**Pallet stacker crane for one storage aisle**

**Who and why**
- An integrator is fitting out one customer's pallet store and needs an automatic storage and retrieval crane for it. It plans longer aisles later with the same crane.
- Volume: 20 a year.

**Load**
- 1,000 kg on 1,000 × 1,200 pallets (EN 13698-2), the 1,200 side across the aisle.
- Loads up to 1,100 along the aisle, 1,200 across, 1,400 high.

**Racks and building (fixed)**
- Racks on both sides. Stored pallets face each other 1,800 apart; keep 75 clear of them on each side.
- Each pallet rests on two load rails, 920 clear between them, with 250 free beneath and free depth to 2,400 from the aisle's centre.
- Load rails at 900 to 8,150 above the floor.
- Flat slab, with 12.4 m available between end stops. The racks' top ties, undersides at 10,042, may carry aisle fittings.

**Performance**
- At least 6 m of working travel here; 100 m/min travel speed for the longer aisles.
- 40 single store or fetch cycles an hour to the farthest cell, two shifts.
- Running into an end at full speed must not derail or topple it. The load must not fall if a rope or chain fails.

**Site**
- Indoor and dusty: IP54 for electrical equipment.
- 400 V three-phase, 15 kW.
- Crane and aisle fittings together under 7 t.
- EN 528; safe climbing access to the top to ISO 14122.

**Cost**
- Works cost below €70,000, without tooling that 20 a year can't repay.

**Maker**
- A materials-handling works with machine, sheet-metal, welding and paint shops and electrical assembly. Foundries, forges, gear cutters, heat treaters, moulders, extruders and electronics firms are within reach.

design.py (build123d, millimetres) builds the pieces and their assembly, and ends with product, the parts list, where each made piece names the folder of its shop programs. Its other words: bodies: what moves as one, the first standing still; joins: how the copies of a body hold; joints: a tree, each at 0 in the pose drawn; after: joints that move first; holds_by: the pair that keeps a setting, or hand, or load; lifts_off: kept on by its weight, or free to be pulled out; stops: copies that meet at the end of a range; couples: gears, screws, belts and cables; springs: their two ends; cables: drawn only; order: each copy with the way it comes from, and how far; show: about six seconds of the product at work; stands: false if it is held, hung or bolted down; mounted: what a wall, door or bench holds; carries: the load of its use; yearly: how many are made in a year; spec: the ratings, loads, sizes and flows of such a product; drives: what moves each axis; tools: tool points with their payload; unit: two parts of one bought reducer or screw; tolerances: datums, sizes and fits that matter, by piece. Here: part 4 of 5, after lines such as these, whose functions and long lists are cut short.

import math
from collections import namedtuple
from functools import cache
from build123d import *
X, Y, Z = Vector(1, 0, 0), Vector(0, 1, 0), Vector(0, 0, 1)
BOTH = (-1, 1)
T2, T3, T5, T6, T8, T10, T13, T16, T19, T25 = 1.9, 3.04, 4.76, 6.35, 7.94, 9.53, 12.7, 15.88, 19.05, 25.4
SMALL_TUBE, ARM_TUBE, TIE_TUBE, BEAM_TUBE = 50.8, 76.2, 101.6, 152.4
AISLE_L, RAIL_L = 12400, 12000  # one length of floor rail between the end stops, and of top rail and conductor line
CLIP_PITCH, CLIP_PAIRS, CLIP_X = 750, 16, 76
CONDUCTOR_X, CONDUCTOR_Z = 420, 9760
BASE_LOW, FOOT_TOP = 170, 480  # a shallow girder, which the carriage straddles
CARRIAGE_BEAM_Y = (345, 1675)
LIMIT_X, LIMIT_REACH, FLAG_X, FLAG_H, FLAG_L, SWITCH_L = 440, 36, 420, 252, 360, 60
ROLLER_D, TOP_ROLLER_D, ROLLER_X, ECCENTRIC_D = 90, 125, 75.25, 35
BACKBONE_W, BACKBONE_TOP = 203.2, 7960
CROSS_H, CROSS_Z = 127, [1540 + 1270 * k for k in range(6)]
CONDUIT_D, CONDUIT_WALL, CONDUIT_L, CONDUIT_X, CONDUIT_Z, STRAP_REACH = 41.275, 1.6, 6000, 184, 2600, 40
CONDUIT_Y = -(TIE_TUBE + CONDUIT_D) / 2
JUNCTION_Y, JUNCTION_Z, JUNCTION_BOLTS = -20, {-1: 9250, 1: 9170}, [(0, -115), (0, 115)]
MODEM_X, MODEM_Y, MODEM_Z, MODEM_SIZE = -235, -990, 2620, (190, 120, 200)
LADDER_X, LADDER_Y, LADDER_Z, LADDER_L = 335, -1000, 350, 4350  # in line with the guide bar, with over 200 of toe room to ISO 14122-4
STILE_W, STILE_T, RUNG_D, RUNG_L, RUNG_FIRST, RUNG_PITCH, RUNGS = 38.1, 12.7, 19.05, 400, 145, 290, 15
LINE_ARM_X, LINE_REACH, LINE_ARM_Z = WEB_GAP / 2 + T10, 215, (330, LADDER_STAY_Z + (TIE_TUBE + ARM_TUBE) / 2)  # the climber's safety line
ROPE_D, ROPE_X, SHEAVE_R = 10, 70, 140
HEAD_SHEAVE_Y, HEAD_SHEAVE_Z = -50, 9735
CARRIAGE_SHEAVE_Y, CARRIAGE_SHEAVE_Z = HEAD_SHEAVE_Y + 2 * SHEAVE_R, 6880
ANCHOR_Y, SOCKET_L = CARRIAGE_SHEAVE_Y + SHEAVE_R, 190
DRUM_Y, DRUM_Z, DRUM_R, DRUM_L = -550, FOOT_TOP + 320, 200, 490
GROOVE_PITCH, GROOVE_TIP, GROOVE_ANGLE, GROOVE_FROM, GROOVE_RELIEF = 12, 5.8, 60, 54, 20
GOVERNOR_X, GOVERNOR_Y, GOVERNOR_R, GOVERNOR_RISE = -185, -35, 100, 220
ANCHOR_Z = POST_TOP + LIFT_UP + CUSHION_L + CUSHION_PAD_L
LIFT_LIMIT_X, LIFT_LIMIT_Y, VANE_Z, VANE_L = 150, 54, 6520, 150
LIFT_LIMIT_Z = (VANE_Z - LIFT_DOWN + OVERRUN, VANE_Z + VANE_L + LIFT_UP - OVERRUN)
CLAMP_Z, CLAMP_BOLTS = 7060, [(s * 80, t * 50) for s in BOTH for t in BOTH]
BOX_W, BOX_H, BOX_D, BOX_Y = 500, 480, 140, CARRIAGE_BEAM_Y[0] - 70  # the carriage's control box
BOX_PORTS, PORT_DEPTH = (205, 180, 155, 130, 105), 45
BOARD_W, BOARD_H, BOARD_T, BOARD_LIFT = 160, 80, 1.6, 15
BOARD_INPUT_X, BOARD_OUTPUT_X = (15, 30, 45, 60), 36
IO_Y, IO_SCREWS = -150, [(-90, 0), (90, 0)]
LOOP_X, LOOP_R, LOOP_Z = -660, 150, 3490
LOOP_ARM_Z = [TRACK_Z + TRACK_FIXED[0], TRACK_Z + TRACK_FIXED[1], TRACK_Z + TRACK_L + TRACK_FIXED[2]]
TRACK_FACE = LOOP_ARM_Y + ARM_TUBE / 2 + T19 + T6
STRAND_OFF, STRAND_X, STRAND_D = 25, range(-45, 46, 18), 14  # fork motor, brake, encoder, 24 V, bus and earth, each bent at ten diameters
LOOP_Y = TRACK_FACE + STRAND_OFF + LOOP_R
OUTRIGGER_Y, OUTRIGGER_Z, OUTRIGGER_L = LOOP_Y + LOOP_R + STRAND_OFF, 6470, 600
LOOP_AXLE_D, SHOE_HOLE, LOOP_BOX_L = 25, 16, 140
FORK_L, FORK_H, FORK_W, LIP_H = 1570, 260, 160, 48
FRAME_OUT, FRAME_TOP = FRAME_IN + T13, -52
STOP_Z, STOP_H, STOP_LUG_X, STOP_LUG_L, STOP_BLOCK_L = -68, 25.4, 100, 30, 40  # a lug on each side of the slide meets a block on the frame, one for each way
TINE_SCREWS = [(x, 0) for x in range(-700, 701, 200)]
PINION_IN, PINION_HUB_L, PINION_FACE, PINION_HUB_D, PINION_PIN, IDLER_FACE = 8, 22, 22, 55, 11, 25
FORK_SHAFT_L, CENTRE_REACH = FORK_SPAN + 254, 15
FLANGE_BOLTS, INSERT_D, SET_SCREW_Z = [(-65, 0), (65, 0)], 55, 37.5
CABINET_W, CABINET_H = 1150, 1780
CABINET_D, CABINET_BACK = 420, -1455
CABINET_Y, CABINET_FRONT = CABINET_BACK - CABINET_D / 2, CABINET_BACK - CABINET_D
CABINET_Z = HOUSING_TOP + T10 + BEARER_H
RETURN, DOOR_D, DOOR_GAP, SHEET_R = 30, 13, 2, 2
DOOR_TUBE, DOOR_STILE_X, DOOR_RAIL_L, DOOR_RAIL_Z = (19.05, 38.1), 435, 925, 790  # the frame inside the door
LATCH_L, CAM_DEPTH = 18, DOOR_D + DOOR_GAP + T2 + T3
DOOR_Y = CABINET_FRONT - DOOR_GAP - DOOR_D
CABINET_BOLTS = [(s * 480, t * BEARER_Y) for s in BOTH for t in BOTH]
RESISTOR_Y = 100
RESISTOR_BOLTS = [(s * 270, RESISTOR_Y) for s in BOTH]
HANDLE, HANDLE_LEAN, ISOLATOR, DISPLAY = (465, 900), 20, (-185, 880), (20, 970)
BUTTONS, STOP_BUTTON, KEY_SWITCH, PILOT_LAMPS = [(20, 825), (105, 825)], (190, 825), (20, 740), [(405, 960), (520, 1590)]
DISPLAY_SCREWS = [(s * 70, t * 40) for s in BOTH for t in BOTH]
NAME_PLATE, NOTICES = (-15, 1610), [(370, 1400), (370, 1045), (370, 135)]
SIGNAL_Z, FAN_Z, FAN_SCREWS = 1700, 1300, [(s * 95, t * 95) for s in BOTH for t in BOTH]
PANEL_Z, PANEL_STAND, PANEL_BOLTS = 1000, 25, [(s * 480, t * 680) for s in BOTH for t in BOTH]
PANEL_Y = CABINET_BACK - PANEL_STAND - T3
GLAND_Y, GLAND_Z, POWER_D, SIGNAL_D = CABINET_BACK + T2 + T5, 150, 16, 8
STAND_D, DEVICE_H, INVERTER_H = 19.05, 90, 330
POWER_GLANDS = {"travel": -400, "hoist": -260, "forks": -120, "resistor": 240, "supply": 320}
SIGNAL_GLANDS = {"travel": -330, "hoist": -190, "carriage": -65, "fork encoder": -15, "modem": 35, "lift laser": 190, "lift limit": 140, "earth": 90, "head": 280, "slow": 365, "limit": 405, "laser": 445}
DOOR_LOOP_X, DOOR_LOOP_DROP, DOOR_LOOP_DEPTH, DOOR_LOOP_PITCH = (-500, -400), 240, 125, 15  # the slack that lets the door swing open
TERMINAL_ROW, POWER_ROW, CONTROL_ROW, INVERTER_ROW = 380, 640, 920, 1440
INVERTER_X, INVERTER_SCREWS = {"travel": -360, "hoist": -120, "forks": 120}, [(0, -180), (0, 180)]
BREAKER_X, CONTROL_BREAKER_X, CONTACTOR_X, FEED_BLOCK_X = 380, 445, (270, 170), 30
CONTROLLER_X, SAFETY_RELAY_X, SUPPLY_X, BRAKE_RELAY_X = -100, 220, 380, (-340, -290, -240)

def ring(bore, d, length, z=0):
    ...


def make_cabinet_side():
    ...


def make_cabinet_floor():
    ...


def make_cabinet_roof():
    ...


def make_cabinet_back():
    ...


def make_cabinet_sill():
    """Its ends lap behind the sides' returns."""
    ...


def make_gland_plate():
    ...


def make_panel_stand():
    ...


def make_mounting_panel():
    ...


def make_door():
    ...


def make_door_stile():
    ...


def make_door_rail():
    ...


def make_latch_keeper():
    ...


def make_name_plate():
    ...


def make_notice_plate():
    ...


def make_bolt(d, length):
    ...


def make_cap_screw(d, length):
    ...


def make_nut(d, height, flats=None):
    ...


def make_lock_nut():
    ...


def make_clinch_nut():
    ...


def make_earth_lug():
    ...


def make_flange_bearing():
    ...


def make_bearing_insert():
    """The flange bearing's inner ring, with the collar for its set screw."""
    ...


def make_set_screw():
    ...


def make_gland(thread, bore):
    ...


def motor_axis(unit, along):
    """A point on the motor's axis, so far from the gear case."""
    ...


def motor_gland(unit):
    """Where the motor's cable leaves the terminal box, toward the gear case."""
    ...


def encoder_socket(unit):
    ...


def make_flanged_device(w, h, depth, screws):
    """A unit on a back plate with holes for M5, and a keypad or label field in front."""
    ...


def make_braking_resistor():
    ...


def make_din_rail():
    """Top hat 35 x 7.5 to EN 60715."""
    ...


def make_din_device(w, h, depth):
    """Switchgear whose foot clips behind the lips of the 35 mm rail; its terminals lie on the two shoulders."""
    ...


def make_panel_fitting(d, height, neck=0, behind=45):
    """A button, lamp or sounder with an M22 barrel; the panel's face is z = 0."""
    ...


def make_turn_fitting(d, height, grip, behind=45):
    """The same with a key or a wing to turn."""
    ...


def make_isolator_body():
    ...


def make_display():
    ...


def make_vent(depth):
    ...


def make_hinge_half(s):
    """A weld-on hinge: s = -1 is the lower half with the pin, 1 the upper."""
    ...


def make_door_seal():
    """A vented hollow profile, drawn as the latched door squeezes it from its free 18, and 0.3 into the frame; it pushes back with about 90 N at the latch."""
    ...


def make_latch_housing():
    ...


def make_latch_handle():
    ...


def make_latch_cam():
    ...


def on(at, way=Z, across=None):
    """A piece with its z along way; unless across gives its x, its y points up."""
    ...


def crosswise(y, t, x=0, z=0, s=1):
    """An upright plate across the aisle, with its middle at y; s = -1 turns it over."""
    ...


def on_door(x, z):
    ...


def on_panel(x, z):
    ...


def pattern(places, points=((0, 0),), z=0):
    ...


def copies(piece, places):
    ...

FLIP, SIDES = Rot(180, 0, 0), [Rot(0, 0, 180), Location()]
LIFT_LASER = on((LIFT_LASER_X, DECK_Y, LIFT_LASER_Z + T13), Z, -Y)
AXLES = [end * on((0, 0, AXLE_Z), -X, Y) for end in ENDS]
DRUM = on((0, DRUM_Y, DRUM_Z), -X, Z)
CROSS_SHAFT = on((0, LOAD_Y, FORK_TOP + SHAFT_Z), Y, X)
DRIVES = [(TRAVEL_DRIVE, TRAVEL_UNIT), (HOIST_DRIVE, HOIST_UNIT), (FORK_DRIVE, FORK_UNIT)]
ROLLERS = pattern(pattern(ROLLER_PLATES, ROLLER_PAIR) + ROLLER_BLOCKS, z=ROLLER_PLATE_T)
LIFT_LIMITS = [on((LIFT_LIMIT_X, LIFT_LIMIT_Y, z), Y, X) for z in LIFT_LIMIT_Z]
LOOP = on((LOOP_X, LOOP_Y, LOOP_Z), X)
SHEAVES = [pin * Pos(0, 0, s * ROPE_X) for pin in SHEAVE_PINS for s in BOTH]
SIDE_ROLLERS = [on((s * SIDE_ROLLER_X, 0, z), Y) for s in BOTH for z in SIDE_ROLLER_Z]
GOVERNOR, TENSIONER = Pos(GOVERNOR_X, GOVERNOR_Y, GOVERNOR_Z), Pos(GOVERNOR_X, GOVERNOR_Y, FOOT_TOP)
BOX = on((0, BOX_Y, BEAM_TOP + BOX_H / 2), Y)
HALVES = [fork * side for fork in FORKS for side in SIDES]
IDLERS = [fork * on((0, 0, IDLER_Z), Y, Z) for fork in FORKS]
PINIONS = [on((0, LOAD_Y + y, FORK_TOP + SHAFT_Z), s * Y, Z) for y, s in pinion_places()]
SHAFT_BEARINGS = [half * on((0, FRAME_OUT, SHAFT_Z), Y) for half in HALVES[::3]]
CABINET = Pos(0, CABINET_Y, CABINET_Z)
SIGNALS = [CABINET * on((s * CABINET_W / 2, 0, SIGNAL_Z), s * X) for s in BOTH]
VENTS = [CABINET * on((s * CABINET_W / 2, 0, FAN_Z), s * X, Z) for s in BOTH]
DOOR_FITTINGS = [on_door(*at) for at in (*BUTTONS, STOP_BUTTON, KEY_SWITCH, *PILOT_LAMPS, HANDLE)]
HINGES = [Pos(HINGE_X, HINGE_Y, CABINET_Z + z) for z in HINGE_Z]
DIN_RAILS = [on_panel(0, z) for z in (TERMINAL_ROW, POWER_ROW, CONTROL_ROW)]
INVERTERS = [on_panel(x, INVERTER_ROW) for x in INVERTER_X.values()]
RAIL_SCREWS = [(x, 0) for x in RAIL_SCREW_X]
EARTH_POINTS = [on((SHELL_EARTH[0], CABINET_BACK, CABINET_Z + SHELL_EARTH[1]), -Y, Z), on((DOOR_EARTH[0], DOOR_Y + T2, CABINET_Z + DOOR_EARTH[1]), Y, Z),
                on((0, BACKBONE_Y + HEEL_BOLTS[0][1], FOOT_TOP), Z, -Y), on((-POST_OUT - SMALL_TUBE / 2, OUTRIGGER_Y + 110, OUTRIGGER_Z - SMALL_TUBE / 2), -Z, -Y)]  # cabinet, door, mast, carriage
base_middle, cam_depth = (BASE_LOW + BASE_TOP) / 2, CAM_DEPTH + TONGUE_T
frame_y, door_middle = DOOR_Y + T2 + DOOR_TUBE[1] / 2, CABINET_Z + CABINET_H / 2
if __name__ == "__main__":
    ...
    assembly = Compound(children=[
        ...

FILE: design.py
        *copies(ring(5, 8, 50, -25), [pinion * on((0, 0, PINION_PIN), X) for pinion in PINIONS]),  # Pinion spring pin
        *copies(make_flange_bearing(), SHAFT_BEARINGS),  # Flange bearing housing
        *copies(make_bearing_insert(), SHAFT_BEARINGS),  # Flange bearing inner ring
        *copies(make_set_screw(), [place * on((0, -INSERT_D / 2, SET_SCREW_Z), -Y) for place in SHAFT_BEARINGS]),  # Set screw with thread lock
        *copies(ring(13, 24, 2.5), pattern(SHAFT_BEARINGS, FLANGE_BOLTS, 15)),  # Flange bearing washer
        *copies(make_bolt(12, 30), pattern(SHAFT_BEARINGS, FLANGE_BOLTS, 17.5)),  # Flange bearing bolt

        CABINET * make_cabinet_floor(),  # Cabinet floor-1
        CABINET * Pos(0, 0, CABINET_H - T3) * make_cabinet_roof(),  # Cabinet roof-1
        *copies(make_cabinet_side(), [CABINET * on((s * CABINET_W / 2, 0, CABINET_H / 2), -s * X, Z) for s in BOTH]),  # Cabinet side
        crosswise(CABINET_BACK + T2 / 2, T2, 0, CABINET_Z) * make_cabinet_back(),  # Cabinet back-1
        *copies(make_cabinet_sill(), [crosswise(CABINET_FRONT + 1.5 * T2, T2, 0, CABINET_Z + z) for z in ((RETURN + T3) / 2, CABINET_H - (RETURN + T3) / 2)]),  # Cabinet sill
        *copies(make_bolt(12, 25), pattern([CABINET], CABINET_BOLTS, T3)),  # Cabinet bolt with thread lock
        on((0, GLAND_Y, CABINET_Z + GLAND_Z), -Y) * make_gland_plate(),  # Gland plate-1
        *copies(make_gland(25, POWER_D + 0.4), [on((x, GLAND_Y, CABINET_Z + GLAND_Z), Y) for x in POWER_GLANDS.values()]),  # Power gland
        *copies(make_gland(20, SIGNAL_D + 0.4), [on((x, GLAND_Y, CABINET_Z + GLAND_Z), Y) for x in SIGNAL_GLANDS.values()]),  # Signal gland
        *copies(make_panel_stand(), pattern([on_panel(0, PANEL_Z)], PANEL_BOLTS, -T3 - PANEL_STAND) + pattern([CABINET], RESISTOR_BOLTS, CABINET_H) + EARTH_POINTS[:2]),  # Panel stand
        *copies(make_panel_stand(), EARTH_POINTS[2:]),  # Earth boss
        *copies(make_earth_lug(), pattern(EARTH_POINTS, z=PANEL_STAND)),  # Earth lug
        *copies(make_bolt(8, 16), pattern(EARTH_POINTS, z=PANEL_STAND + 1.5)),  # Earth bolt with thread lock
        on_panel(0, PANEL_Z) * Pos(0, 0, -T3) * make_mounting_panel(),  # Mounting panel-1
        *copies(make_bolt(8, 16), pattern([on_panel(0, PANEL_Z)], PANEL_BOLTS)),  # Panel bolt with thread lock
        *copies(make_din_rail(), DIN_RAILS),  # DIN rail
        *copies(make_clinch_nut(), [place * FLIP for place in pattern(DIN_RAILS, RAIL_SCREWS, -T3) + pattern(INVERTERS, INVERTER_SCREWS, -T3)]),  # Clinch nut
        *copies(make_cap_screw(5, 10), pattern(DIN_RAILS, RAIL_SCREWS, 1) + pattern(INVERTERS, INVERTER_SCREWS, 4)),  # Panel screw with nylon patch
        INVERTERS[0] * make_flanged_device(180, INVERTER_H, 220, INVERTER_SCREWS),  # Travel inverter-1
        INVERTERS[1] * make_flanged_device(180, INVERTER_H, 220, INVERTER_SCREWS),  # Hoist inverter-1
        INVERTERS[2] * make_flanged_device(100, INVERTER_H, 180, INVERTER_SCREWS),  # Fork inverter-1
        on_panel(0, TERMINAL_ROW) * make_din_device(910, 60, 50),  # Terminal strip-1
        on_panel(BREAKER_X, POWER_ROW) * make_din_device(54, DEVICE_H, 75),  # Circuit breaker-1
        on_panel(CONTROL_BREAKER_X, POWER_ROW) * make_din_device(54, DEVICE_H, 75),  # Control breaker-1
        *copies(make_din_device(55, DEVICE_H, 110), [on_panel(x, POWER_ROW) for x in CONTACTOR_X]),  # Safety contactor
        on_panel(FEED_BLOCK_X, POWER_ROW) * make_din_device(100, DEVICE_H, 60),  # Distribution block-1
        on_panel(CONTROLLER_X, CONTROL_ROW) * make_din_device(190, DEVICE_H, 120),  # Controller-1
        on_panel(SAFETY_RELAY_X, CONTROL_ROW) * make_din_device(45, DEVICE_H, 115),  # Safety relay-1
        on_panel(SUPPLY_X, CONTROL_ROW) * make_din_device(70, DEVICE_H, 125),  # Power supply-1
        *copies(make_din_device(45, DEVICE_H, 75), [on_panel(x, CONTROL_ROW) for x in BRAKE_RELAY_X]),  # Brake contactor
        CABINET * Pos(0, RESISTOR_Y, CABINET_H + PANEL_STAND) * make_braking_resistor(),  # Braking resistor-1
        *copies(make_bolt(8, 16), pattern([CABINET], RESISTOR_BOLTS, CABINET_H + PANEL_STAND + 4)),  # Resistor screw with thread lock
        VENTS[0] * make_vent(80),  # Filter fan-1
        VENTS[1] * make_vent(25),  # Outlet grille-1
        *copies(make_cap_screw(4, 16), pattern(VENTS, FAN_SCREWS, 6)),  # Vent screw
        *copies(make_lock_nut(), [place * FLIP for place in pattern(VENTS, FAN_SCREWS, -T2)]),  # Vent nut
        SIGNALS[0] * make_panel_fitting(100, 90, 90),  # Beacon-1
        SIGNALS[1] * make_panel_fitting(110, 35),  # Horn-1
        *copies(make_hinge_half(-1), HINGES),  # Hinge pin half
        *copies(make_hinge_half(1), HINGES),  # Hinge socket half
        on((0, DOOR_Y, door_middle), Y) * make_door(),  # Door-1
        Pos(DOOR_STILE_X, frame_y, door_middle - DOOR_RAIL_Z - DOOR_TUBE[0] / 2) * make_door_stile(),  # Door stile-1
        *copies(make_door_rail(), [on((DOOR_STILE_X - DOOR_TUBE[0] / 2, frame_y, door_middle + s * DOOR_RAIL_Z), -X, Z) for s in BOTH]),  # Door rail
        on((0, DOOR_Y + T2, door_middle), Y) * make_door_seal(),  # Door seal-1
        on_door(*NAME_PLATE) * make_name_plate(),  # Name plate-1
        *copies(make_notice_plate(), [on_door(*at) for at in NOTICES]),  # Notice plate
        *copies(make_panel_fitting(40, 18), DOOR_FITTINGS[:2]),  # Push button
        on_door(*STOP_BUTTON) * make_panel_fitting(60, 20, 18),  # Emergency stop button-1
        on_door(*KEY_SWITCH) * make_turn_fitting(40, 14, 4),  # Key switch-1
        *copies(make_panel_fitting(36, 16), [on_door(*at) for at in PILOT_LAMPS]),  # Pilot lamp
        *copies(make_nut(22, 5, 28), pattern(DOOR_FITTINGS + SIGNALS, z=-T2 - 5)),  # Ring nut
        on_door(*ISOLATOR) * make_turn_fitting(110, 25, 24, 20),  # Isolator knob-1
        on_door(*ISOLATOR) * FLIP * Pos(0, 0, T2) * make_isolator_body(),  # Isolator switch-1
        on_door(*DISPLAY) * make_display(),  # Display-1
        *copies(make_cap_screw(4, 12), pattern([on_door(*DISPLAY) * FLIP], DISPLAY_SCREWS, T2)),  # Display screw
        on_door(*HANDLE) * make_latch_housing(),  # Latch housing-1
        on_door(*HANDLE) * make_latch_handle(),  # Latch handle-1
        on_door(*HANDLE) * Pos(0, 0, -cam_depth) * make_latch_cam(),  # Latch cam-1
        on_door(*HANDLE) * FLIP * Pos(0, 0, cam_depth) * ring(6.4, 12, 1.6),  # Cam washer-1
        on_door(*HANDLE) * FLIP * Pos(0, 0, cam_depth + 1.6) * make_cap_screw(6, 12),  # Cam screw with thread lock-1
        on_door(*HANDLE) * Pos(66, 0, -CAM_DEPTH) * make_latch_keeper(),  # Latch keeper-1
    ])


# ---------------------------------------------------------------- order of assembly
def n(name, *numbers):
    """The names of these copies of a piece."""
    return [f"{name}-{k}" for k in numbers]


def lot(name, count, k=1):
    """The names in the k-th lot of count copies."""
    return n(name, *range(count * (k - 1) + 1, count * k + 1))


def listed(names):
    return [names] if isinstance(names, str) else names


def put(names, way=None, travel=600):
    return {"put": listed(names)} if way is None else {"put": listed(names), "from": way, "travel": travel}


def put_along(names, *path):
    return {"put": listed(names), "path": list(path)}


GROUPS = {}


def group(name, *steps):
    """What is built aside; gives the name by which it is put in."""
    GROUPS[name] = list(steps)
    return "@" + name


def members(name):
    return [copy for step in GROUPS[name[1:]] for item in step["put"] for copy in members(item)] if name.startswith("@") else [name]


def gearmotor(name):
    return [f"{name} {part}-1" for part in ("gear case", "gear output", "stator", "rotor", "brake", "encoder")]


def roller_steps(j, way):
    name, k = ("Guide roller", j) if j <= 12 else ("Top roller", j - 12)
    return [put([f"{name} stud-{k}", f"{name}-{k}"], way, 150), put(f"Roller nut-{j}", -way, 100)]


def block_steps(k, way, *onward):
    """The k-th roller block gets its roller on the bench, and is then bolted on from behind."""
    return [put(group(f"roller block {k}", put(f"Roller block-{k}"), *roller_steps(k + 4, way)), way, 150), put_along(lot("Block bolt with thread lock", 2, k), -way * 250, *onward)]


def cartridge_steps(k, way):
    """A sleeve through the seal's bore presses the inner ring home; the seal follows."""
    bearing = [put([f"Main bearing outer ring-{k}", f"Main bearing inner ring-{k}"], -way)]
    if k % 2:
        bearing = [put(f"Locating ring-{k}", -way), *bearing, put(f"Locating ring-{k + 1}", -way)]
    unit = group(f"cartridge {k}", put(f"Cartridge-{k}"), *bearing, put(f"Cartridge circlip-{k}", -way))
    return [put(unit, way, 900), put(f"Lip seal-{k}", way, 900), put(lot("Cartridge bolt", 4, k), way, 900)]


def hub(k, wheel, way):
    return group(f"hub {k}", put(wheel), put([f"Hub bearing outer ring-{k}", f"Hub bearing inner ring-{k}"], way), put(f"Hub circlip-{2 * k - 1}", -way), put(f"Hub circlip-{2 * k}", way))


def sheave_steps(k, way):
    return [*[put(hub(j, f"Sheave-{j}", X), way, 1500) for j in (2 * k - 1, 2 * k)], put([*lot("Outer spacer", 2, k), f"Middle spacer-{k}"], way, 1500),
            put(f"Bearing pin-{k}", -X, 1000), put(f"Pin circlip-{k}", X, 1000)]


def drive_steps(name, k):
    return [put(gearmotor(name), -X), put(n("End washer", k, k + 6), -X), put([f"Shaft end bolt with thread lock-{k}", f"Torque pin bolt with thread lock-{k}"], -X)]


def side_roller_steps(j, out):
    """Spacer and roller come in through the post's window, and slip sideways into place."""
    return [put_along(f"Roller spacer-{j}", -Y * 62, out * 600), put_along(hub(j + 4, f"Side roller-{j}", Y), -Y * 8, out * 600), put(f"Eccentric pin-{j}", -Y, 1000), put(f"End washer-{j + 2}", Y, 1600),
            put(f"Shaft end bolt with thread lock-{j + 2}", Y, 1600), put(group(f"pin lock {j}", put(f"Pin lock bolt-{j}"), put(f"Pin lock nut-{j}", -out)), out)]


def earth_steps(k, way):
    return [put(f"Earth lug-{k}", way), put(f"Earth bolt with thread lock-{k}", way)]


def wheel_housing(k):
    out, left = (-Y, -X) if k == 1 else (Y, X)
    brackets = [put("Torque beam-1", left), put("Torque hanger-1", -Z), put("Torque pin-1", left), put("Laser bracket-1", -left), put("Switch hanger-1", -Z), put(lot("Cabinet bearer", 2), Z)]
    frame = group(f"housing weldment {k}", put(f"Housing flange-{k}"), put(lot("Housing side", 2, k), out, 800), put(lot("Nose bar", 2, k), out), put(f"Housing top-{k}", Z), *(brackets if k == 1 else []))
    wheel_set = group(f"wheel set {k}", put(("Drive axle-1", "Idle axle-1")[k - 1]), put(f"Wheel-{k}", left, 900))
    nose = group(f"nose {k}", put(group(f"nose weldment {k}", put(f"Nose plate-{k}"), put(f"Roller plate-{k}", -out))), *roller_steps(2 * k - 1, -Z), *roller_steps(2 * k, -Z))
    return group(f"wheel housing {k}", put(frame), put(wheel_set, out, 800), *cartridge_steps(2 * k - 1, left), *cartridge_steps(2 * k, -left),
                 put(nose, out), put(lot("Nose bolt with thread lock", 6, k), out), put(f"Travel buffer-{k}", out), put(lot("Buffer bolt", 4, k), out))


def post(k):
    out = X * BOTH[k - 1]
    return group(f"post {k}", put(f"Post inner-{k}"), put([f"Post face-{k}", f"Post back-{k}"], out), put(lot("Post diaphragm", 2, k), out), put(f"Post outer-{k}", out),
                 put(lot("Post pad", 4, k), -Y), put(lot("Feeler arm", 2, k), out))


def follower_steps(j, out):
    """Rollers and glide pads of the j-th side plate or slide bar."""
    washers = [put(lot("Fork roller washer", 4, j), out)] if j <= 4 else []  # the side plates are thinner than the studs' plain shanks are long
    return [put_along([*lot("Fork roller", 4, j), *lot("Glide pad", 4, j)], -out * 45, Z * 300), *washers, put([*lot("Fork roller nut", 4, j), *lot("Glide pad nut", 4, j)], out)]


def fork(k):
    halves, long = [(2 * k - 1, -Y), (2 * k, Y)], FORK_L + 100
    tine = group(f"tine {k}", put(f"Tine bar-{k}"), put(f"Tine plate-{k}", Z), put(lot("Tine screw with thread lock", len(TINE_SCREWS), k), Z))
    bars = [group(f"slide bar {j}", put(f"Slide bar-{j}"), put(f"Stop lug-{j}", out), *follower_steps(j + 4, out)) for j, out in halves]
    slide = group(f"slide {k}", put(bars[0]), put(lot("Slide stay", 4, k), Y), put(lot("Stay screw with thread lock", 4, 2 * k - 1), -Y), put(bars[1], Y), put(lot("Stay screw with thread lock", 4, 2 * k), Y))
    idler = group(f"idler {k}", put(f"Idler-{k}"), put(f"Idler bush-{k}", Y))
    stages = group(f"stages {k}", put(slide), put(tine, X, long), put(idler, -Z), put(f"Idler pin-{k}", Y))
    rack = group(f"rack {k}", put(f"Fixed rack-{k}"), put(lot("Rack carrier", 4, k), -Z))
    frame = group(f"fork frame {k}", put(f"Fork side-{2 * k}"), put(lot("Fork foot", 2, k), -Z), put(f"Fork side-{2 * k - 1}", Z), *([put("Torque boss-1", Y)] if k == 1 else []))
    return group(f"fork {k}", put(frame), *[step for j, out in halves for step in follower_steps(j, out)], put(stages, X, long), put_along(rack, -Z * 14, X * long),
                 *[put(lot("Carrier bolt", 4, j), out) for j, out in halves], *[put(f"Stop block-{j}", out.cross(-Z)) for j, out in halves],
                 *[put(f"Stop bolt with thread lock-{j}", out) for j, out in halves], put(f"Fork centre switch-{k}", halves[k - 1][1]))


PAIR = ((1, -1), (2, 1))  # the number of a copy, and its side
END_STOPS = [group(f"end stop {k}", put(f"Stop foot-{k}"), put(f"Stop face-{k}", Z), put(lot("Stop rib", 2, k), Z)) for k in (1, 2)]
BASE_FRAME = group("base weldment", put("Base flange-1"), put(lot("Base web", 2), Z), put(lot("Bulkhead", 4), Z), put("Base flange-2", Z), *[put(f"Base end-{k}", s * Y) for k, s in PAIR],
                   put(["Mast seat-1", "Backbone seat-1", "Hoist bed-1"], Z), *[put([*lot("Seat gusset", 2, k), f"Buffer stub-{k}"], s * X) for k, s in PAIR],
                   put(["Laser pad-1", "Line arm-1"], X), put([*lot("Hoist cheek", 2), *lot("Cushion pad", 2)], Z), put("Torque pin-2", -X))
DRUM_HUBS = ["Plain drum hub-1", "Drum hub-1"]
DRUM_SHELL = group("drum weldment", put("Drum barrel-1"), *[put(name, s * X) for k, s in PAIR for name in (f"Drum disc-{k}", DRUM_HUBS[k - 1], f"Drum flange-{k}")])
DRUM_SET = group("drum", put("Drum shaft-1"), put("Drum key-1", Y), put(DRUM_SHELL, -X, 1000),
                 *[put(names, s * X) for k, s in PAIR for names in (f"Rope clamp-{k}", lot("Rope clamp bolt with thread lock", 2, k))])
BASE = group("base", put(BASE_FRAME), *[put(names, s * Y, far) for k, s in PAIR for names, far in
                                        ((lot("Housing shim", 2, k), 150), (wheel_housing(k), 600), (lot("Dowel", 2, k), 150), (lot("Flange bolt with thread lock", 6, k), 150))],
             put("Stub key-1", -Z), *drive_steps("Travel", 1), put(DRUM_SET, Z), *cartridge_steps(5, -X), *cartridge_steps(6, X), put("Stub key-2", Y, 3200), *drive_steps("Hoist", 2),
             put([*lot("Lift buffer", 2), "Lift laser-1"], Z, 1400), put(lot("Lift laser bolt", 2), Z, 1400), put("Travel laser-1", -Z), put([*lot("Optics bolt", 2), "Limit switch-1"], Z, 1800),
             put("Slowdown switch-1", -X, 100))
LADDER_HALVES = [group(f"ladder {k}", put(f"Ladder stile-{2 * k - 1}"), put(lot("Ladder rung", RUNGS, k), Y), put(f"Ladder stile-{2 * k}", Y)) for k in (1, 2)]
LADDER = group("ladder", put(LADDER_HALVES[0]), put(LADDER_HALVES[1], Z))
MAST_FRAME = group("mast weldment", put("Mast foot-1"), put(n("Upright", 1, 3), Z), put(n("Upright", 2, 4), Z), put(lot("Cross member", 6), Y), put(lot("Mast tie", 6), -Y),
                   put(lot("Mast diagonal", 5), X), put("Backbone-1", -Y), put("Backbone-2", -Y), put("Backbone foot-1", -Z), put(["Backbone cap-1", *lot("Upright cap", 2)], Z, 1600), put("Strut-1", Z, 1600), put("Strut cap-1", Z),
                   *[put(name, s * X) for k, s in PAIR for name in lot("Guide strip", 2, k)], put(lot("Junction pad", 2) + lot("Limit bracket", 2), Y), put([*lot("Loop arm", 3), "Modem shelf-1"], -X),
                   put(lot("Track block", 3), -X), put([*lot("Ladder bracket", 5), "Ladder stay-1"], X), put([*lot("Ladder lug", 10), *lot("Stay lug", 2), "Line arm-2"], X), put("Earth boss-1", -Y))
CONDUIT = group("conduit", put("Conduit-1"), *[put(f"Conduit bush-{k}", s * Z) for k, s in PAIR])
MAST = group("mast", put(MAST_FRAME), *[put(names, s * X) for k, s in PAIR for names in (*lot("Guide bar", 2, k), lot("Guide screw with thread lock", 14, k), lot("Guide spring pin", 8, k))],
             put(n("Limit switch", 2, 3), -Y, 300), put(CONDUIT, -Y, 400),
             put(lot("Conduit clip", 5), -Y, 400), put(lot("Conduit screw with thread lock", 5), -Y, 400), *[step for k, s in PAIR for step in (put(f"Junction box-{k}", Y), put(lot("Junction bolt with thread lock", 2, k), -s * X, 150))],
             put(group("cable track", put("Cable track-1"), put("Cable track-2", Z), put(lot("Track rib", 2), -Y), put(lot("Track rib", 2, 2), -Y)), Y, 1200), put("Loop terminal box-1", -X), put(lot("Track bolt with thread lock", 6), Y, 1200),
             put("Optical modem-1", -Y), put(lot("Optics bolt", 2, 2), -Z, 100), *earth_steps(3, Z))
CARRIAGE_SIDES = [group(f"carriage side {k}", put(post(k)), put(f"Carriage arm-{k}", Y), put(f"Arm gusset-{2 * k - 1}", -s * X), put(f"Arm gusset-{2 * k}", s * X)) for k, s in PAIR]
YOKE = group("yoke", put("Yoke-1"), *[put(name, s * X) for k, s in PAIR for name in lot("Yoke diaphragm", 2, k)])
CARRIAGE_FRAME = group("carriage weldment", put(CARRIAGE_SIDES[0]), put(lot("Carriage beam", 2), Z, 1400), put(CARRIAGE_SIDES[1], X),
                       put(lot("Fork pad", 4), Z, 1400), put(YOKE, Y, 1600), put(lot("Yoke cheek", 2), Z), put("Rope keeper-3", Y), put("Yoke cap-1", Z),
                       put("Outrigger-1", -X), put(["Track block-4", "Limit vane-1"], -Y), put("Earth boss-2", -Z), put(["Feeler arm-5", *lot("Sensor stand", 2)], Z, 1400))
SAFETY_GEAR = group("safety gear", put("Trip shaft-1"), put("Trip lever-1", -X),
                    *[put([f"{name}-{k}" for name in ("Safety mount", "Safety clamp", "Safety cam", "Float spring")], s * X) for k, s in PAIR])
CARRIAGE_BOX = group("carriage box", put("Carriage box-1"), put(["Sensor board-1", "Remote IO-1"], Y), put([*lot("Board screw", 6), *lot("IO screw", 2)], Y))
FORK_SHAFT = group("fork drive", put("Cross shaft-1"), put("Fork key-1", -Z), put(gearmotor("Fork"), -Y), *[put(f"Pinion-{k}", s * Y) for k, s in ((2, -1), (1, -1), (3, 1), (4, 1))],
                   put(lot("Pinion spring pin", 4), Z))
CARRIAGE = group("carriage", put(CARRIAGE_FRAME), *[step for k, s in PAIR for j in range(4 * k - 3, 4 * k + 1) for step in block_steps(j, -s * X)],
                 *[step for k, s in PAIR for j in (2 * k - 1, 2 * k) for step in side_roller_steps(j, s * X)],
                 put(SAFETY_GEAR, Z), *[put_along(n("Safety clamp bolt", k, k + 2), -s * X * 35, t * Z * 100, -s * X * 120) for k, s, t in ((1, -1, -1), (2, -1, 1), (5, 1, 1), (6, 1, -1))], *sheave_steps(2, Y),
                 put(CARRIAGE_BOX, Y, 1600), put_along(lot("Box bolt with thread lock", 4), Z * 60, Y * 1600), put("Carriage box cover-1", Y, 1600), put(lot("Cover screw", 4), Y, 1600),
                 put(fork(1), Z, 1400), put(fork(2), Z, 1400), put(lot("Fork bolt", 16), Z, 1400), put(FORK_SHAFT, -Z), put_along("Torque bolt-1", Y * 100, Z * 1400),
                 *[put_along(names, s * Y * 50, -Z * 300) for k, s in PAIR
                   for names in ([f"Flange bearing housing-{k}", f"Flange bearing inner ring-{k}"], lot("Flange bearing washer", 2, k), lot("Flange bearing bolt", 2, k))],
                 put(lot("Set screw with thread lock", 2), -Z), put(lot("Blanking cap", 4), -Y, 1000), put("Deck-1", X, 1400), put(lot("Deck screw with thread lock", 2), Z, 1400),
                 put(lot("Photo sensor", 4), -Y, 1000), put("Photo sensor-5", -Z), *[put_along(f"Photo sensor-{k + 5}", -s * X * 60, Z * 1400) for k, s in PAIR],
                 put("Loop terminal box-2", -Y), put(lot("Track bolt with thread lock", 2, 4), -Y), *earth_steps(4, -Z))
HEAD_FRAME = group("head weldment", put("Head beam-1"), put(lot("Head foot", 2), -Z), put(["Governor pad-1", "Tow bracket-1", *lot("Head cheek", 2)], Z), put(["Anchor plate-1", "Head heel-1"], -Z),
                   put("Cushion pad-3", -Z), put(lot("Rope keeper", 2), Z), *[put(f"Head end-{k}", s * Y) for k, s in PAIR], put(lot("Roller shelf", 2), Z))
HEAD = group("head", put(HEAD_FRAME), *[step for k in range(9, 13) for step in block_steps(k, Z, Y * 120, -Z * 400)], *sheave_steps(1, Z), put([*lot("Wedge socket", 2), "Top lift buffer-1"], -Z), put(lot("Rope load sensor", 2), Z),
             put(lot("Spring seat", 2), Z), put(lot("Anchor spring", 2), Z), put(lot("Spring seat", 2, 2), Z), put(lot("Anchor nut", 2), Z), put(lot("Anchor nut", 2, 2), Z))
SWITCHGEAR = [["Terminal strip-1"], ["Circuit breaker-1", "Control breaker-1", *lot("Safety contactor", 2), "Distribution block-1"], ["Controller-1", "Safety relay-1", "Power supply-1", *lot("Brake contactor", 3)]]
PANEL = group("panel", put("Mounting panel-1"), put(lot("Clinch nut", 12), Y), put([*lot("DIN rail", 3), "Travel inverter-1", "Hoist inverter-1", "Fork inverter-1"], -Y), put(lot("Panel screw with nylon patch", 12), -Y),
              *[put(row, -Y) for row in SWITCHGEAR])
CABINET_SHELL = group("cabinet weldment", put("Cabinet floor-1"), put(lot("Cabinet side", 2), Z), put(lot("Cabinet sill", 2), Y, 200), put("Latch keeper-1", -X, 300), put("Cabinet roof-1", Z), put("Cabinet back-1", Y), put("Gland plate-1", Y),
                      put(n("Panel stand", 1, 2, 3, 4, 7), -Y), put(n("Panel stand", 5, 6), Z), put(lot("Hinge pin half", 3), -X))
CONTROLS = group("cabinet", put(CABINET_SHELL), put_along(PANEL, -Y * 30, -X * 25, -Y * 600), put(lot("Panel bolt with thread lock", 4), -Y), put([*lot("Power gland", len(POWER_GLANDS)), *lot("Signal gland", len(SIGNAL_GLANDS))], Y),
                 put(["Filter fan-1", "Beacon-1"], -X), put(["Outlet grille-1", "Horn-1"], X),
                 *[step for k, s in PAIR for step in (put(lot("Vent screw", 4, k), s * X), put_along([f"Ring nut-{k + 7}", *lot("Vent nut", 4, k)], -s * X * 100, -Y * 400))],
                 put("Braking resistor-1", Z), put(lot("Resistor screw with thread lock", 2), Z), *earth_steps(1, -Y))
DOOR = group("door", put("Door-1"), put(["Door stile-1", "Panel stand-8"], Y), put(lot("Door rail", 2), Y), put(lot("Hinge socket half", 3), -X), put("Door seal-1", Y), *earth_steps(2, Y),
             put(["Name plate-1", *lot("Notice plate", 3), *lot("Push button", 2), "Emergency stop button-1", "Key switch-1", *lot("Pilot lamp", 2), "Isolator knob-1", "Display-1"], -Y),
             put(["Latch housing-1", "Latch handle-1"], -Y), put([*lot("Ring nut", 7), *lot("Display screw", 4), "Isolator switch-1"], Y), put("Latch cam-1", Y), put("Cam washer-1", Y),
             put("Cam screw with thread lock-1", Y))
TRACK_STEPS = [put(lot("Sole plate", CLIP_PAIRS)), put("Rail pad-1", Z), put("Floor rail-1", Z), put(lot("Rail clip", 2 * CLIP_PAIRS), Z), put(lot("Clip bolt", 2 * CLIP_PAIRS), Z),
               *[put(stop, Z) for stop in END_STOPS]]
CRANE_STEPS = [put(BASE, Z), *[put(f"Claw plate-{k}", s * X) for k, s in ((1, -1), (2, 1), (3, 1), (4, -1))],
               *[put(names, s * Y) for k, s in PAIR for names in (lot("Claw bolt", 4, k), f"Rail sweeper-{k}", lot("Sweeper bolt with thread lock", 2, k))],
               put([*lot("Mast shim", 2), "Backbone shim-1"], Z, 1500),
               put(MAST, Z, 1500), put(lot("Dowel", 2, 3), Z), put(lot("Foot bolt", 12), Z, 300), put(["Tensioner-1", "Tensioner wheel-1"], Z, 300), put(lot("Governor bolt", 2, 2), Z, 400),
               put(LADDER, X), *[put(lot("Ladder bolt with thread lock", 6, k), s * Y, 150) for k, s in PAIR],
               put(group("loop pulley", put("Loop axle-1"), put("Loop pulley-1", X)), -X), *[put(f"{name}-{k}", s * X, 200) for k, s in PAIR for name in ("Loop shoe", "Shoe washer", "Shoe bolt with thread lock")],
               put(CARRIAGE, Z, 4000), put(HEAD, Z), put(lot("Head bolt", 8), Z), put(lot("Head bolt", 4, 3), -Z), put(["Governor-1", "Governor wheel-1"], Z), put(lot("Governor bolt", 2), Z),
               put(["Current collector-1", "Tow fork-1"], -Y), put(lot("Tow bolt", 2), -Y), put(CONTROLS, -Y, 1000), put_along(lot("Cabinet bolt with thread lock", 4), Z * 120, -Y * 1000),
               put_along(DOOR, Z * 45, -X * 25, -Y * 1000)]
AISLE_STEPS = [put([*lot("Limit flag", 2), "Reflector-1"], X), put(lot("Slowdown flag", 2), X), put(group("top rail", put("Top rail-1"), put("Top rail-2", Y)), Z), put("Conductor line-1", Y, RAIL_L)]


# ---------------------------------------------------------------- joins
def joined(how, these, those):
    return [[a, b, how] for a in listed(these) for b in listed(those)]

def paired(how, these, those):
    return [[a, b, how] for a, b in zip(these, those)]


def welds(*pairs):
    """MIG seams between each copy on the left and each on the right.

    Guide strips, track ribs and the door's frame are only stitched on, and the weldment is then straightened
    """
    return [join for these, those in pairs for join in joined("weld", these, those)]


JOINS = [
    *welds((lot("Base web", 2), [*lot("Base flange", 2), *lot("Bulkhead", 4), *lot("Base end", 2)]), (lot("Base flange", 2), lot("Base end", 2)),
           ("Base flange-2", ["Mast seat-1", "Backbone seat-1", "Hoist bed-1"]), ("Base web-2", ["Laser pad-1", "Line arm-1"]), ("Laser bracket-1", "Switch hanger-1"), ("Mast seat-1", lot("Seat gusset", 4)),
           ("Hoist bed-1", lot("Hoist cheek", 2)), ("Hoist cheek-1", "Torque pin-2"), ("Torque beam-1", ["Housing side-1", "Torque hanger-1"]), ("Housing side-2", "Laser bracket-1"),
           ("Torque hanger-1", "Torque pin-1"), ("Housing top-1", lot("Cabinet bearer", 2)), ("Top rail-1", "Top rail-2"), ("Drum barrel-1", [*lot("Drum disc", 2), *lot("Drum flange", 2)]),
           ("Mast foot-1", n("Upright", 1, 3)), ("Backbone foot-1", "Earth boss-1"), ("Backbone-1", ["Backbone foot-1", "Backbone-2", "Modem shelf-1", *lot("Loop arm", 2), *lot("Ladder bracket", 2)]),
           ("Backbone-2", ["Backbone cap-1", "Loop arm-3", *n("Ladder bracket", 3, 4, 5)]), ("Strut-1", ["Backbone cap-1", "Strut cap-1"]), ("Cable track-1", "Cable track-2"),
           ("Ladder stay-1", ["Upright-4", "Line arm-2", *lot("Stay lug", 2)]), *[(f"Ladder bracket-{k}", lot("Ladder lug", 2, k)) for k in range(1, 6)],
           ("Head beam-1", [*lot("Head foot", 2), "Governor pad-1", "Tow bracket-1"]), (lot("Head cheek", 2), ["Head beam-1", "Head heel-1", "Anchor plate-1", "Roller shelf-1", *lot("Head end", 2), *lot("Rope keeper", 2)]),
           ("Anchor plate-1", "Cushion pad-3"), ("Head end-2", "Roller shelf-2"), (lot("Carriage arm", 2), lot("Carriage beam", 2)), (lot("Yoke cheek", 2), ["Yoke-1", "Yoke cap-1", "Rope keeper-3"]), ("Yoke-1", ["Limit vane-1", *lot("Yoke diaphragm", 4)]),
           ("Outrigger-1", ["Post outer-1", "Track block-4", "Earth boss-2"]), ("Carriage arm-2", "Feeler arm-5"), ("Trip shaft-1", "Trip lever-1"), ("Fork side-2", "Torque boss-1"),
           (lot("Cabinet side", 2), ["Cabinet floor-1", "Cabinet roof-1", "Cabinet back-1", *lot("Cabinet sill", 2)]),
           ("Cabinet back-1", ["Cabinet floor-1", "Cabinet roof-1", "Gland plate-1", *n("Panel stand", 1, 2, 3, 4, 7)]), ("Cabinet floor-1", "Cabinet sill-1"),
           ("Cabinet roof-1", ["Cabinet sill-2", *n("Panel stand", 5, 6)]), ("Cabinet side-1", lot("Hinge pin half", 3)), ("Cabinet side-2", "Latch keeper-1"),
           ("Door-1", ["Door stile-1", "Panel stand-8", *lot("Door rail", 2), *lot("Hinge socket half", 3)]), ("Door stile-1", lot("Door rail", 2))),
    *[join for k in (1, 2) for join in welds(
        (f"Stop foot-{k}", f"Stop face-{k}"), (lot("Stop rib", 2, k), [f"Stop foot-{k}", f"Stop face-{k}"]), (f"Base web-{k}", lot("Seat gusset", 2, k)),
        (lot("Housing side", 2, k), [f"Housing flange-{k}", f"Housing top-{k}"]), (f"Nose plate-{k}", f"Roller plate-{k}"), (f"Drum disc-{k}", DRUM_HUBS[k - 1]),
        (f"Buffer stub-{k}", [f"Base web-{k}", f"Cushion pad-{k}"]), (f"Ladder stile-{k}", f"Ladder stile-{k + 2}"),
        (f"Upright-{2 * k}", [f"Upright-{2 * k - 1}", f"Upright cap-{k}", f"Junction pad-{k}"]), (n("Upright", k, k + 2), lot("Cross member", 3, k)), (f"Backbone-{k}", lot("Mast tie", 3, k)),
        (lot("Ladder stile", 2, k), lot("Ladder rung", RUNGS, k)), (f"Upright-{k + 2}", f"Limit bracket-{k}"), (f"Cable track-{k}", lot("Track rib", 2, k)),
        ([f"Post face-{k}", f"Post back-{k}"], [f"Post inner-{k}", f"Post outer-{k}"]), (f"Post face-{k}", lot("Post pad", 4, k)), (lot("Post diaphragm", 2, k), [f"Post inner-{k}", f"Post face-{k}", f"Post back-{k}"]),
        (f"Post inner-{k}", f"Arm gusset-{2 * k - 1}"), (f"Post outer-{k}", [f"Arm gusset-{2 * k}", *lot("Feeler arm", 2, k)]), (f"Post back-{k}", [f"Carriage arm-{k}", "Yoke-1"]),
        (f"Carriage arm-{k}", [*lot("Arm gusset", 2, k), f"Sensor stand-{k}", *n("Fork pad", k, k + 2)]),
        (lot("Fork side", 2, k), lot("Fork foot", 2, k)), (f"Fixed rack-{k}", lot("Rack carrier", 4, k)))],
    *[join for j in (1, 2, 3, 4) for join in welds((f"Slide bar-{j}", f"Stop lug-{j}"), (f"Upright-{j}", f"Guide strip-{j}"), (f"Housing side-{j}", f"Nose bar-{j}"))],
    *paired("weld", lot("Cross member", 6), lot("Mast tie", 6)), *paired("weld", lot("Loop arm", 3), lot("Track block", 3)),
    *[join for j in range(1, 6) for join in welds((f"Mast diagonal-{j}", n("Mast tie", j, j + 1)))],
    *[join for j in (1, 2, 3, 4) for join in joined("press", f"Guide bar-{j}", lot("Guide spring pin", 4, j))],
    *joined("press", "Drive axle-1", ["Wheel-1", *lot("Main bearing inner ring", 2)]), *joined("press", "Idle axle-1", ["Wheel-2", *lot("Main bearing inner ring", 2, 2)]),  # the wheels are shrunk on hot
    *joined("press", "Drum shaft-1", [*DRUM_HUBS, *lot("Main bearing inner ring", 2, 3)]),  # the hubs are shrunk on hot
    *paired("press", lot("Cartridge", 6), lot("Lip seal", 6)),
    *paired("press", lot("Sheave", 4) + lot("Side roller", 4), lot("Hub bearing outer ring", 8)),
    *paired("press", lot("Dowel", 6), n("Base end", 1, 1, 2, 2) + n("Mast seat", 1, 1)), *paired("snap", lot("Blanking cap", 4), n("Post pad", 1, 2, 5, 6)),
    *joined("press", "Mounting panel-1", lot("Clinch nut", 12)),
    *paired("press", lot("Idler", 2), lot("Idler bush", 2)), *paired("press", lot("Slide bar", 4), n("Idler pin", 1, 1, 2, 2)),
    *joined("press", "Cross shaft-1", lot("Pinion spring pin", 4)),
    *joined("press", "Conduit-1", lot("Conduit bush", 2)), *joined("clamp", "Conduit-1", lot("Conduit clip", 5)), *[join for k, row in enumerate(SWITCHGEAR, 1) for join in joined("snap", row, f"DIN rail-{k}")],
    *joined("glue", "Door-1", ["Door seal-1", "Name plate-1", *lot("Notice plate", 3)]),  # by adhesive tape
]

# ---------------------------------------------------------------- bodies and joints
GUIDE_ROLLERS = lot("Guide roller", 12) + lot("Top roller", 4)
ROLLER_TRACKS = ["Guide bar-2"] * 4 + ["Guide bar-4"] * 4 + n("Top rail", 1, 1, 2, 2)
ROTORS = [place * on(motor_axis(unit, unit.motor_l / 2), X) for place, unit in DRIVES]
TURNING = {  # body: what carries it, where its axis lies, its copies
    "drive wheel": ("crane", AXLES[0], ["Wheel-1", "Drive axle-1", "Stub key-1", "Travel gear output-1", "End washer-1", "Shaft end bolt with thread lock-1", *lot("Main bearing inner ring", 2)]),
    "idle wheel": ("crane", AXLES[1], ["Wheel-2", "Idle axle-1", *lot("Main bearing inner ring", 2, 2)]),
    "drum": ("crane", DRUM, [*members(DRUM_SET), "Stub key-2", "Hoist gear output-1", "End washer-2", "Shaft end bolt with thread lock-2", *lot("Main bearing inner ring", 2, 3)]),
    "cross shaft": ("carriage", CROSS_SHAFT, ["Cross shaft-1", "Fork key-1", "Fork gear output-1", *lot("Pinion", 4), *lot("Pinion spring pin", 4), *lot("Flange bearing inner ring", 2),
                                              *lot("Set screw with thread lock", 2)]),
    "travel rotor": ("crane", ROTORS[0], ["Travel rotor-1"]),
    "hoist rotor": ("crane", ROTORS[1], ["Hoist rotor-1"]),
    "fork rotor": ("carriage", ROTORS[2], ["Fork rotor-1"]),
    **{f"idler {k}": (f"slide {k}", IDLERS[k - 1], members(f"@idler {k}")) for k in (1, 2)},
    **{f"sheave {k}": ("crane" if k < 3 else "carriage", place, [f"Sheave-{k}", f"Hub bearing outer ring-{k}", *lot("Hub circlip", 2, k)]) for k, place in enumerate(SHEAVES, 1)},
    **{f"side roller {k}": ("carriage", place, [f"Side roller-{k}", f"Hub bearing outer ring-{k + 4}", *lot("Hub circlip", 2, k + 4)]) for k, place in enumerate(SIDE_ROLLERS, 1)},
    **{f"roller {k}": ("carriage" if 4 < k <= 12 else "crane", place * Pos(0, 0, 20), [GUIDE_ROLLERS[k - 1]]) for k, place in enumerate(ROLLERS, 1)},
    "governor wheel": ("crane", GOVERNOR * on((0, 0, GOVERNOR_RISE), X), ["Governor wheel-1"]),
    "tensioner wheel": ("crane", TENSIONER * on((0, 0, GOVERNOR_RISE), X), ["Tensioner wheel-1"]),
    "loop pulley": ("loop", LOOP, ["Loop pulley-1"]),
}
BODIES = {name: names for name, (parent, place, names) in TURNING.items()}
for body, names in (("handle", ["Latch handle-1", "Latch cam-1", "Cam washer-1", "Cam screw with thread lock-1"]), ("door", members(DOOR)),
                    ("trip", ["Trip shaft-1", "Trip lever-1", *lot("Safety cam", 2)]), ("safety clamps", lot("Safety clamp", 2)),
                    *[(f"rope anchor {k}", [f"Wedge socket-{k}", f"Spring seat-{k + 2}", *n("Anchor nut", k, k + 2)]) for k in (1, 2)],
                    ("loop", ["Loop axle-1", *lot("Loop shoe", 2), *lot("Shoe washer", 2), *lot("Shoe bolt with thread lock", 2)]),
                    *[(f"tine {k}", members(f"@tine {k}")) for k in (1, 2)], *[(f"slide {k}", [*members(f"@slide {k}"), f"Idler pin-{k}"]) for k in (1, 2)],
                    ("carriage", members(CARRIAGE)), ("crane", [copy for step in CRANE_STEPS for item in step["put"] for copy in members(item)])):
    BODIES[body] = [copy for copy in names if not any(copy in taken for taken in BODIES.values())]


def slide_joint(name, parent, body, at, axis, low, high):
    return {"name": name, "type": "slide", "on": parent, "moves": body, "at": at, "axis": axis, "range": [low, high]}


def degrees_a_mm(radius):
    return math.degrees(1 / radius)


def travelled(y):
    return {"travel": y, **{f"roller {k}": round(y * degrees_a_mm(math.copysign(ROLLER_D / 2, -place.position.X))) for k, place in enumerate(ROLLERS[:4], 1)}}


def lifted(z):
    wheels = {**{f"sheave {k}": SHEAVE_R / falls for k, falls in enumerate((2, 2, -1, -1), 1)}, "governor wheel": GOVERNOR_R, "tensioner wheel": GOVERNOR_R, "loop pulley": 2 * LOOP_R}
    return {"lift": z, **{name: round(z * degrees_a_mm(radius)) for name, radius in wheels.items()}}


# ---------------------------------------------------------------- ropes and cables
def run(body, d, *corners):
    """Points of a cable that is laid through these corners, in bends of 3.2 diameters' radius."""
    corners = [Vector(corner) for corner in corners]
    ways = [(b - a).normalized() for a, b in zip(corners, corners[1:])]
    points = [[body, corners[0], ways[0]]]
    for corner, before, after in zip(corners[1:], ways, ways[1:]):
        reach = 3.2 * d * max(math.tan(math.radians(before.get_angle(after) / 2)), 0.5)
        points += [[body, corner - before * reach, before], [body, corner + after * reach, after]]
    return [*points, [body, corners[-1], ways[-1]]]


def wrap(body, centre, radius, start, end):
    """Points of a rope round a wheel whose axis lies along x; angles count from +y toward +z."""
    way = 1 if end > start else -1
    return [[body, Vector(centre) + Y.rotate(Axis.X, a) * radius, Z.rotate(Axis.X, a) * way] for a in range(start, end + way, 30 * way)]


def cable(d, *runs, finish="black rubber"):
    return {"d": d, "finish": finish, "through": [point for points in runs for point in points]}


def lead(body, d, *corners):
    return cable(d, run(body, d, *corners))


def hoist_rope(k, s):
    """From the turns that lie on the drum over both sheaves to the wedge socket."""
    leaves = GROOVE_FROM + 4.25 * GROOVE_PITCH
    inside, outside, clamp = (DRUM_L - ROPE_D) / 2, (DRUM_L + ROPE_D) / 2 + T10, 10 * 360 + 270
    tail = [(outside, clamp + 10, 6), (outside, clamp, 3), (outside, clamp - 15, 6), (inside, clamp - 29, 6)]  # under the clamp, and in through the flange's slot
    coil = [(leaves + a / 360 * GROOVE_PITCH, a, 0.5) for a in range(clamp - 90, 0, -45)]
    turns = [["drum", Vector(s * x, DRUM_Y, DRUM_Z) + Y.rotate(Axis.X, -a) * (DRUM_R + rise), Z.rotate(Axis.X, -a)] for x, a, rise in tail + coil]
    falls = [[["crane", (s * leaves, DRUM_Y + DRUM_R + 0.5, DRUM_Z), Z]], wrap("crane", (s * ROPE_X, HEAD_SHEAVE_Y, HEAD_SHEAVE_Z), SHEAVE_R + 0.3, 180, 0),
             wrap("carriage", (s * ROPE_X, CARRIAGE_SHEAVE_Y, CARRIAGE_SHEAVE_Z), SHEAVE_R + 0.3, 180, 360), [[f"rope anchor {k}", (s * ROPE_X, ANCHOR_Y, ANCHOR_Z - SOCKET_L), Z]]]
    return cable(ROPE_D, turns, *falls, finish="steel")


def in_cabinet(x, z, off=25):
    return Vector(x, PANEL_Y - off, CABINET_Z + z)


def wire(d, *corners):
    return lead("crane", d, *[in_cabinet(*corner) for corner in corners])


def field_cable(glands, name, turn_y, *corners):
    """From the terminal strip out through its gland."""
    x = glands[name]
    return lead("crane", POWER_D if glands is POWER_GLANDS else SIGNAL_D, in_cabinet(x, TERMINAL_ROW - 30), in_cabinet(x, GLAND_Z), (x, turn_y, CABINET_Z + GLAND_Z), *corners)


def behind_door(x, z, depth):
    return Vector(x, DOOR_Y + depth, CABINET_Z + z)


def earth(lead):
    return {**lead, "finish": "green plastic"}


def door_cable(d, x, z, level, lane, *corners):
    """From a terminal on the panel to the door, in a loop that hangs beside the hinge; each further lane lies nearer the door."""
    (down, up), low, depth = DOOR_LOOP_X, level - DOOR_LOOP_DROP, DOOR_LOOP_DEPTH - lane * DOOR_LOOP_PITCH
    return cable(d, run("crane", d, *[in_cabinet(*corner) for corner in ((x, z), (x, level), (x, level, 170), (down, level, 170))], behind_door(down, level, depth), behind_door(down, low, depth)),
                 run("door", d, *[behind_door(*corner) for corner in ((up, low, depth), (up, level - 120, depth), *corners)]))


def sensor_lead(s, port, *corners):
    """From a sensor through a membrane in the carriage box's side to its terminal on the board; through the lowest, to the remote I/O."""
    y, z, last = BOX_Y + PORT_DEPTH, BOX_Z + BOX_PORTS[port], Vector(corners[-1])
    if port < len(BOARD_INPUT_X):
        inside = [(s * 200, y, z), *[(s * BOARD_INPUT_X[port], BOARD_WIRE_Y, level) for level in (z, BOX_Z + BOARD_H / 2 - 2)]]
    else:
        inside = [(s * 125, y, z), (s * 125, y, BOX_Z + IO_Y - 25), (s * 75, y, BOX_Z + IO_Y - 25)]
    return lead("carriage", 5, *corners, (last.X, last.Y, z), (last.X, y, z), *inside)


def mast_cable(glands, name, level, lane, *corners):
    """Round the backbone and along the underside of the lowest tie, which takes it between the two hoist ropes."""
    x, r = glands[name], (POWER_D if glands is POWER_GLANDS else SIGNAL_D) / 2 + 1
    side, under = BACKBONE_W / 2 + r, CROSS_Z[0] - CROSS_H / 2 - r
    return field_cable(glands, name, -1320, (x, -1320, level), (side, -1255, level), (side, -790, level), (lane, -700, under), (lane, -150, under), (corners[0][0], corners[0][1], under), *corners)


MOTOR_GLANDS = [(place * Pos(motor_gland(unit))).position for place, unit in DRIVES]
ENCODER_SOCKETS = [(place * Pos(encoder_socket(unit))).position for place, unit in DRIVES]
LIMIT_SOCKETS = [place.position - Y * (SWITCH_L - LIMIT_REACH) for place in LIFT_LIMITS]
CENTRE_SOCKETS = [(half * Pos(STOP_LUG_X, FRAME_OUT + SWITCH_L - CENTRE_REACH, STOP_Z)).position for half in HALVES[::3]]
RISER_Y = CARRIAGE_BEAM_Y[0] + BEAM_TUBE / 2 + 20
EARTH_LUGS = [place.position for place in pattern(EARTH_POINTS, [(24, 0)], PANEL_STAND + 4)]
BOARD_WIRE_Y, BOX_Z = BOX_Y + BOARD_LIFT + BOARD_T + 3.2, BOX.position.Z
STRIP_TOP, INVERTER_FOOT, INVERTER_HEAD = TERMINAL_ROW + 30, INVERTER_ROW - INVERTER_H / 2, INVERTER_ROW + INVERTER_H / 2
POWER_FOOT, POWER_HEAD, CONTROL_FOOT, CONTROL_HEAD = [row + s * DEVICE_H / 2 for row in (POWER_ROW, CONTROL_ROW) for s in BOTH]
FEED_Y, FEED_Z = TRACK_FACE + 30, LOOP_ARM_Z[2] - 80

# Supply and signals
# 400 V, 3 phases and earth, 40 A: conductor line, collector, junction box, conduit, terminals, isolator, breaker, two safety contactors, distribution block, inverters.
#   Travel motor 5.5 kW (11 A, 22 A peak): travel inverter, 4 x 2.5 mm2. Hoist motor 7.5 kW (15 A, 28 A peak): hoist inverter, 4 x 4 mm2.
#   Fork motor 1.1 kW (2.6 A, 5 A peak): fork inverter, 4 x 1.5 mm2 through the travelling cables. The inverters' DC links are joined, so all three brake into the hoist inverter's resistor.
#   Each spring brake has its brake contactor, fed behind the safety contactors, and two cores in its motor's cable. Each encoder has a screened cable to its inverter.
#   Earth: from the conductor line's fourth pole to the earth terminals, and from there to the motors and to a stud each on cabinet, door, mast and carriage.
# 24 V, 10 A: power supply behind its own 6 A breaker, for controller, safety relay, display, buttons, lamps, beacon, horn, fan, modem, lasers and limit switches;
#   through the head's signal cable in the conduit, for governor switch, upper limit switch and rope load sensors;
#   through the travelling cables, for the fail-safe remote I/O with the two fork centre switches.
# Stop: the programmable safety relay drops both contactors, which cuts all drives and applies all brakes. It reads, on two channels each and apart from the controller:
#   emergency stop button, governor switch, the travel and lift limits, and both rope load sensors (overload, slack rope);
#   the slow-down switch with the travel encoder: over a slow-down flag the speed toward that end must stay under the braking ramp;
#   the fork centre switches, over the safe bus: off centre, travel is barred and the lift only creeps.
#   Key switch at "recover" with a button held bridges the limits and slack rope, at creep speed and only away from the end, as the encoders tell.
CABLES = [
    *[hoist_rope(k, s) for k, s in PAIR],
    cable(6, [["trip", (GOVERNOR_X, GOVERNOR_Y + GOVERNOR_R, CLAMP_Z + 5), Z]], wrap("crane", GOVERNOR.position + Z * GOVERNOR_RISE, GOVERNOR_R + 0.3, 0, 180),
          wrap("crane", TENSIONER.position + Z * GOVERNOR_RISE, GOVERNOR_R + 0.3, 180, 360), [["trip", (GOVERNOR_X, GOVERNOR_Y + GOVERNOR_R, CLAMP_Z - 5), Z]], finish="steel"),
    cable(8, [["crane", (LINE_ARM_X + LINE_REACH, LADDER_Y, z + s * ARM_TUBE / 2), Z] for s, z in zip(BOTH, LINE_ARM_Z)], finish="steel"),
    # travelling cables
    *[cable(STRAND_D, [["crane", (LOOP_X + x, LOOP_Y - LOOP_R, LOOP_ARM_Z[2] - LOOP_BOX_L), -Z]], wrap("loop", (LOOP_X + x, LOOP_Y, LOOP_Z), LOOP_R + 0.3, 180, 360),
            [["carriage", (LOOP_X + x, LOOP_Y + LOOP_R, OUTRIGGER_Z - LOOP_BOX_L), Z]]) for x in STRAND_X],
    # head
    lead("crane", POWER_D, (CONDUCTOR_X, 0, CONDUCTOR_Z - 90), (CONDUCTOR_X, 0, 9600), (CONDUCTOR_X, -150, 9520), (130, -150, 9350), (130, -150, 9220), (130, JUNCTION_Y - 50, 9220)),
    lead("crane", SIGNAL_D, (-240, GOVERNOR_Y - 30, 9900), (-240, -170, 9900), (-240, -170, 9400), (-130, -170, 9300), (-130, JUNCTION_Y - 50, 9300)),
    *[lead("crane", 5, *[(s * x, y, ANCHOR_Z + T25 + 12.5) for x, y in ((ROPE_X, ANCHOR_Y - 40), (ROPE_X, 290), (35, 200), (35, 130))], (s * 35, 130, 9400), (s * 35, 40, 9400),
           (s * 120, JUNCTION_Y, 9400), (s * 120, JUNCTION_Y, z + 100)) for s, z in JUNCTION_Z.items()],
    lead("crane", SIGNAL_D, (-130, JUNCTION_Y, JUNCTION_Z[-1] - 100), (-130, JUNCTION_Y, 9110), (95, JUNCTION_Y, 9010), (95, JUNCTION_Y, JUNCTION_Z[1] - 100)),
    lead("crane", 5, LIMIT_SOCKETS[1], (LIFT_LIMIT_X, 10, LIFT_LIMIT_Z[1]), (LIFT_LIMIT_X, 10, JUNCTION_Z[1] - 100)),
    # from the cabinet
    mast_cable(SIGNAL_GLANDS, "lift limit", 1358, 30, (LIFT_LIMIT_X, -110, LIFT_LIMIT_Z[0]), LIMIT_SOCKETS[0]),
    *[mast_cable(glands, name, level, lane, (CONDUIT_X, CONDUIT_Y + y, 8680), (x, -40, 8950), (x, -40, JUNCTION_Z[1] - 100))
      for glands, name, level, lane, y, x in ((POWER_GLANDS, "supply", 1375, 5, -5, 130), (SIGNAL_GLANDS, "head", 1392, -25, 9, 170))],
    field_cable(POWER_GLANDS, "travel", -1360, MOTOR_GLANDS[0] + (0, -60, 170), MOTOR_GLANDS[0] - Y * 60, MOTOR_GLANDS[0]),
    field_cable(SIGNAL_GLANDS, "travel", -1300, (-330, -1200, 700), ENCODER_SOCKETS[0] + (230, 0, 250), ENCODER_SOCKETS[0] + Z * 250, ENCODER_SOCKETS[0]),
    field_cable(POWER_GLANDS, "hoist", -1300, (-260, -1300, MOTOR_GLANDS[1].Z - 65), MOTOR_GLANDS[1] - (0, 400, 65), MOTOR_GLANDS[1] - Z * 65, MOTOR_GLANDS[1]),
    field_cable(SIGNAL_GLANDS, "hoist", -1340, (-190, -1340, ENCODER_SOCKETS[1].Z), ENCODER_SOCKETS[1] - Y * 300, ENCODER_SOCKETS[1]),
    field_cable(POWER_GLANDS, "forks", -1200, (-120, -1200, 1700), (-120, -830, 1700), (-88, -838, 1900), (-88, -838, FEED_Z - 12), (-300, -838, FEED_Z - 12), (-450, FEED_Y, FEED_Z - 12), (LOOP_X + 65, FEED_Y, FEED_Z - 12)),
    *[field_cable(SIGNAL_GLANDS, name, -1260, (SIGNAL_GLANDS[name], -1260, z), (-140, -1100, z), (-140, -800, z), (x, -820, z + 180), (x, -820, FEED_Z + rise), (-300, -820, FEED_Z + rise),
                  (-450, FEED_Y, FEED_Z + rise), (LOOP_X + 65, FEED_Y, FEED_Z + rise)) for name, z, x, rise in (("carriage", 1640, -77, 8), ("fork encoder", 1620, -65, 22))],
    field_cable(SIGNAL_GLANDS, "modem", -1380, (SIGNAL_GLANDS["modem"], -1380, 2300), (MODEM_X, -1380, 2300), (MODEM_X, -860, 2300), (MODEM_X, -860, MODEM_Z + T13 + 100), (MODEM_X, MODEM_Y + 75, MODEM_Z + T13 + 100)),
    field_cable(SIGNAL_GLANDS, "lift laser", -1300, (108, -1200, 720), (108, -1130, FOOT_TOP + 40), (108, -790, FOOT_TOP + 40), (190, 215, FOOT_TOP + 40), (190, 215, 380), (190, 900, 380),
                *[(LIFT_LASER * Pos(x, 0, 80)).position for x in (200, 85)]),
    field_cable(POWER_GLANDS, "resistor", -1350, (240, -1350, 2520), (240, CABINET_Y + RESISTOR_Y + 60, 2520)),
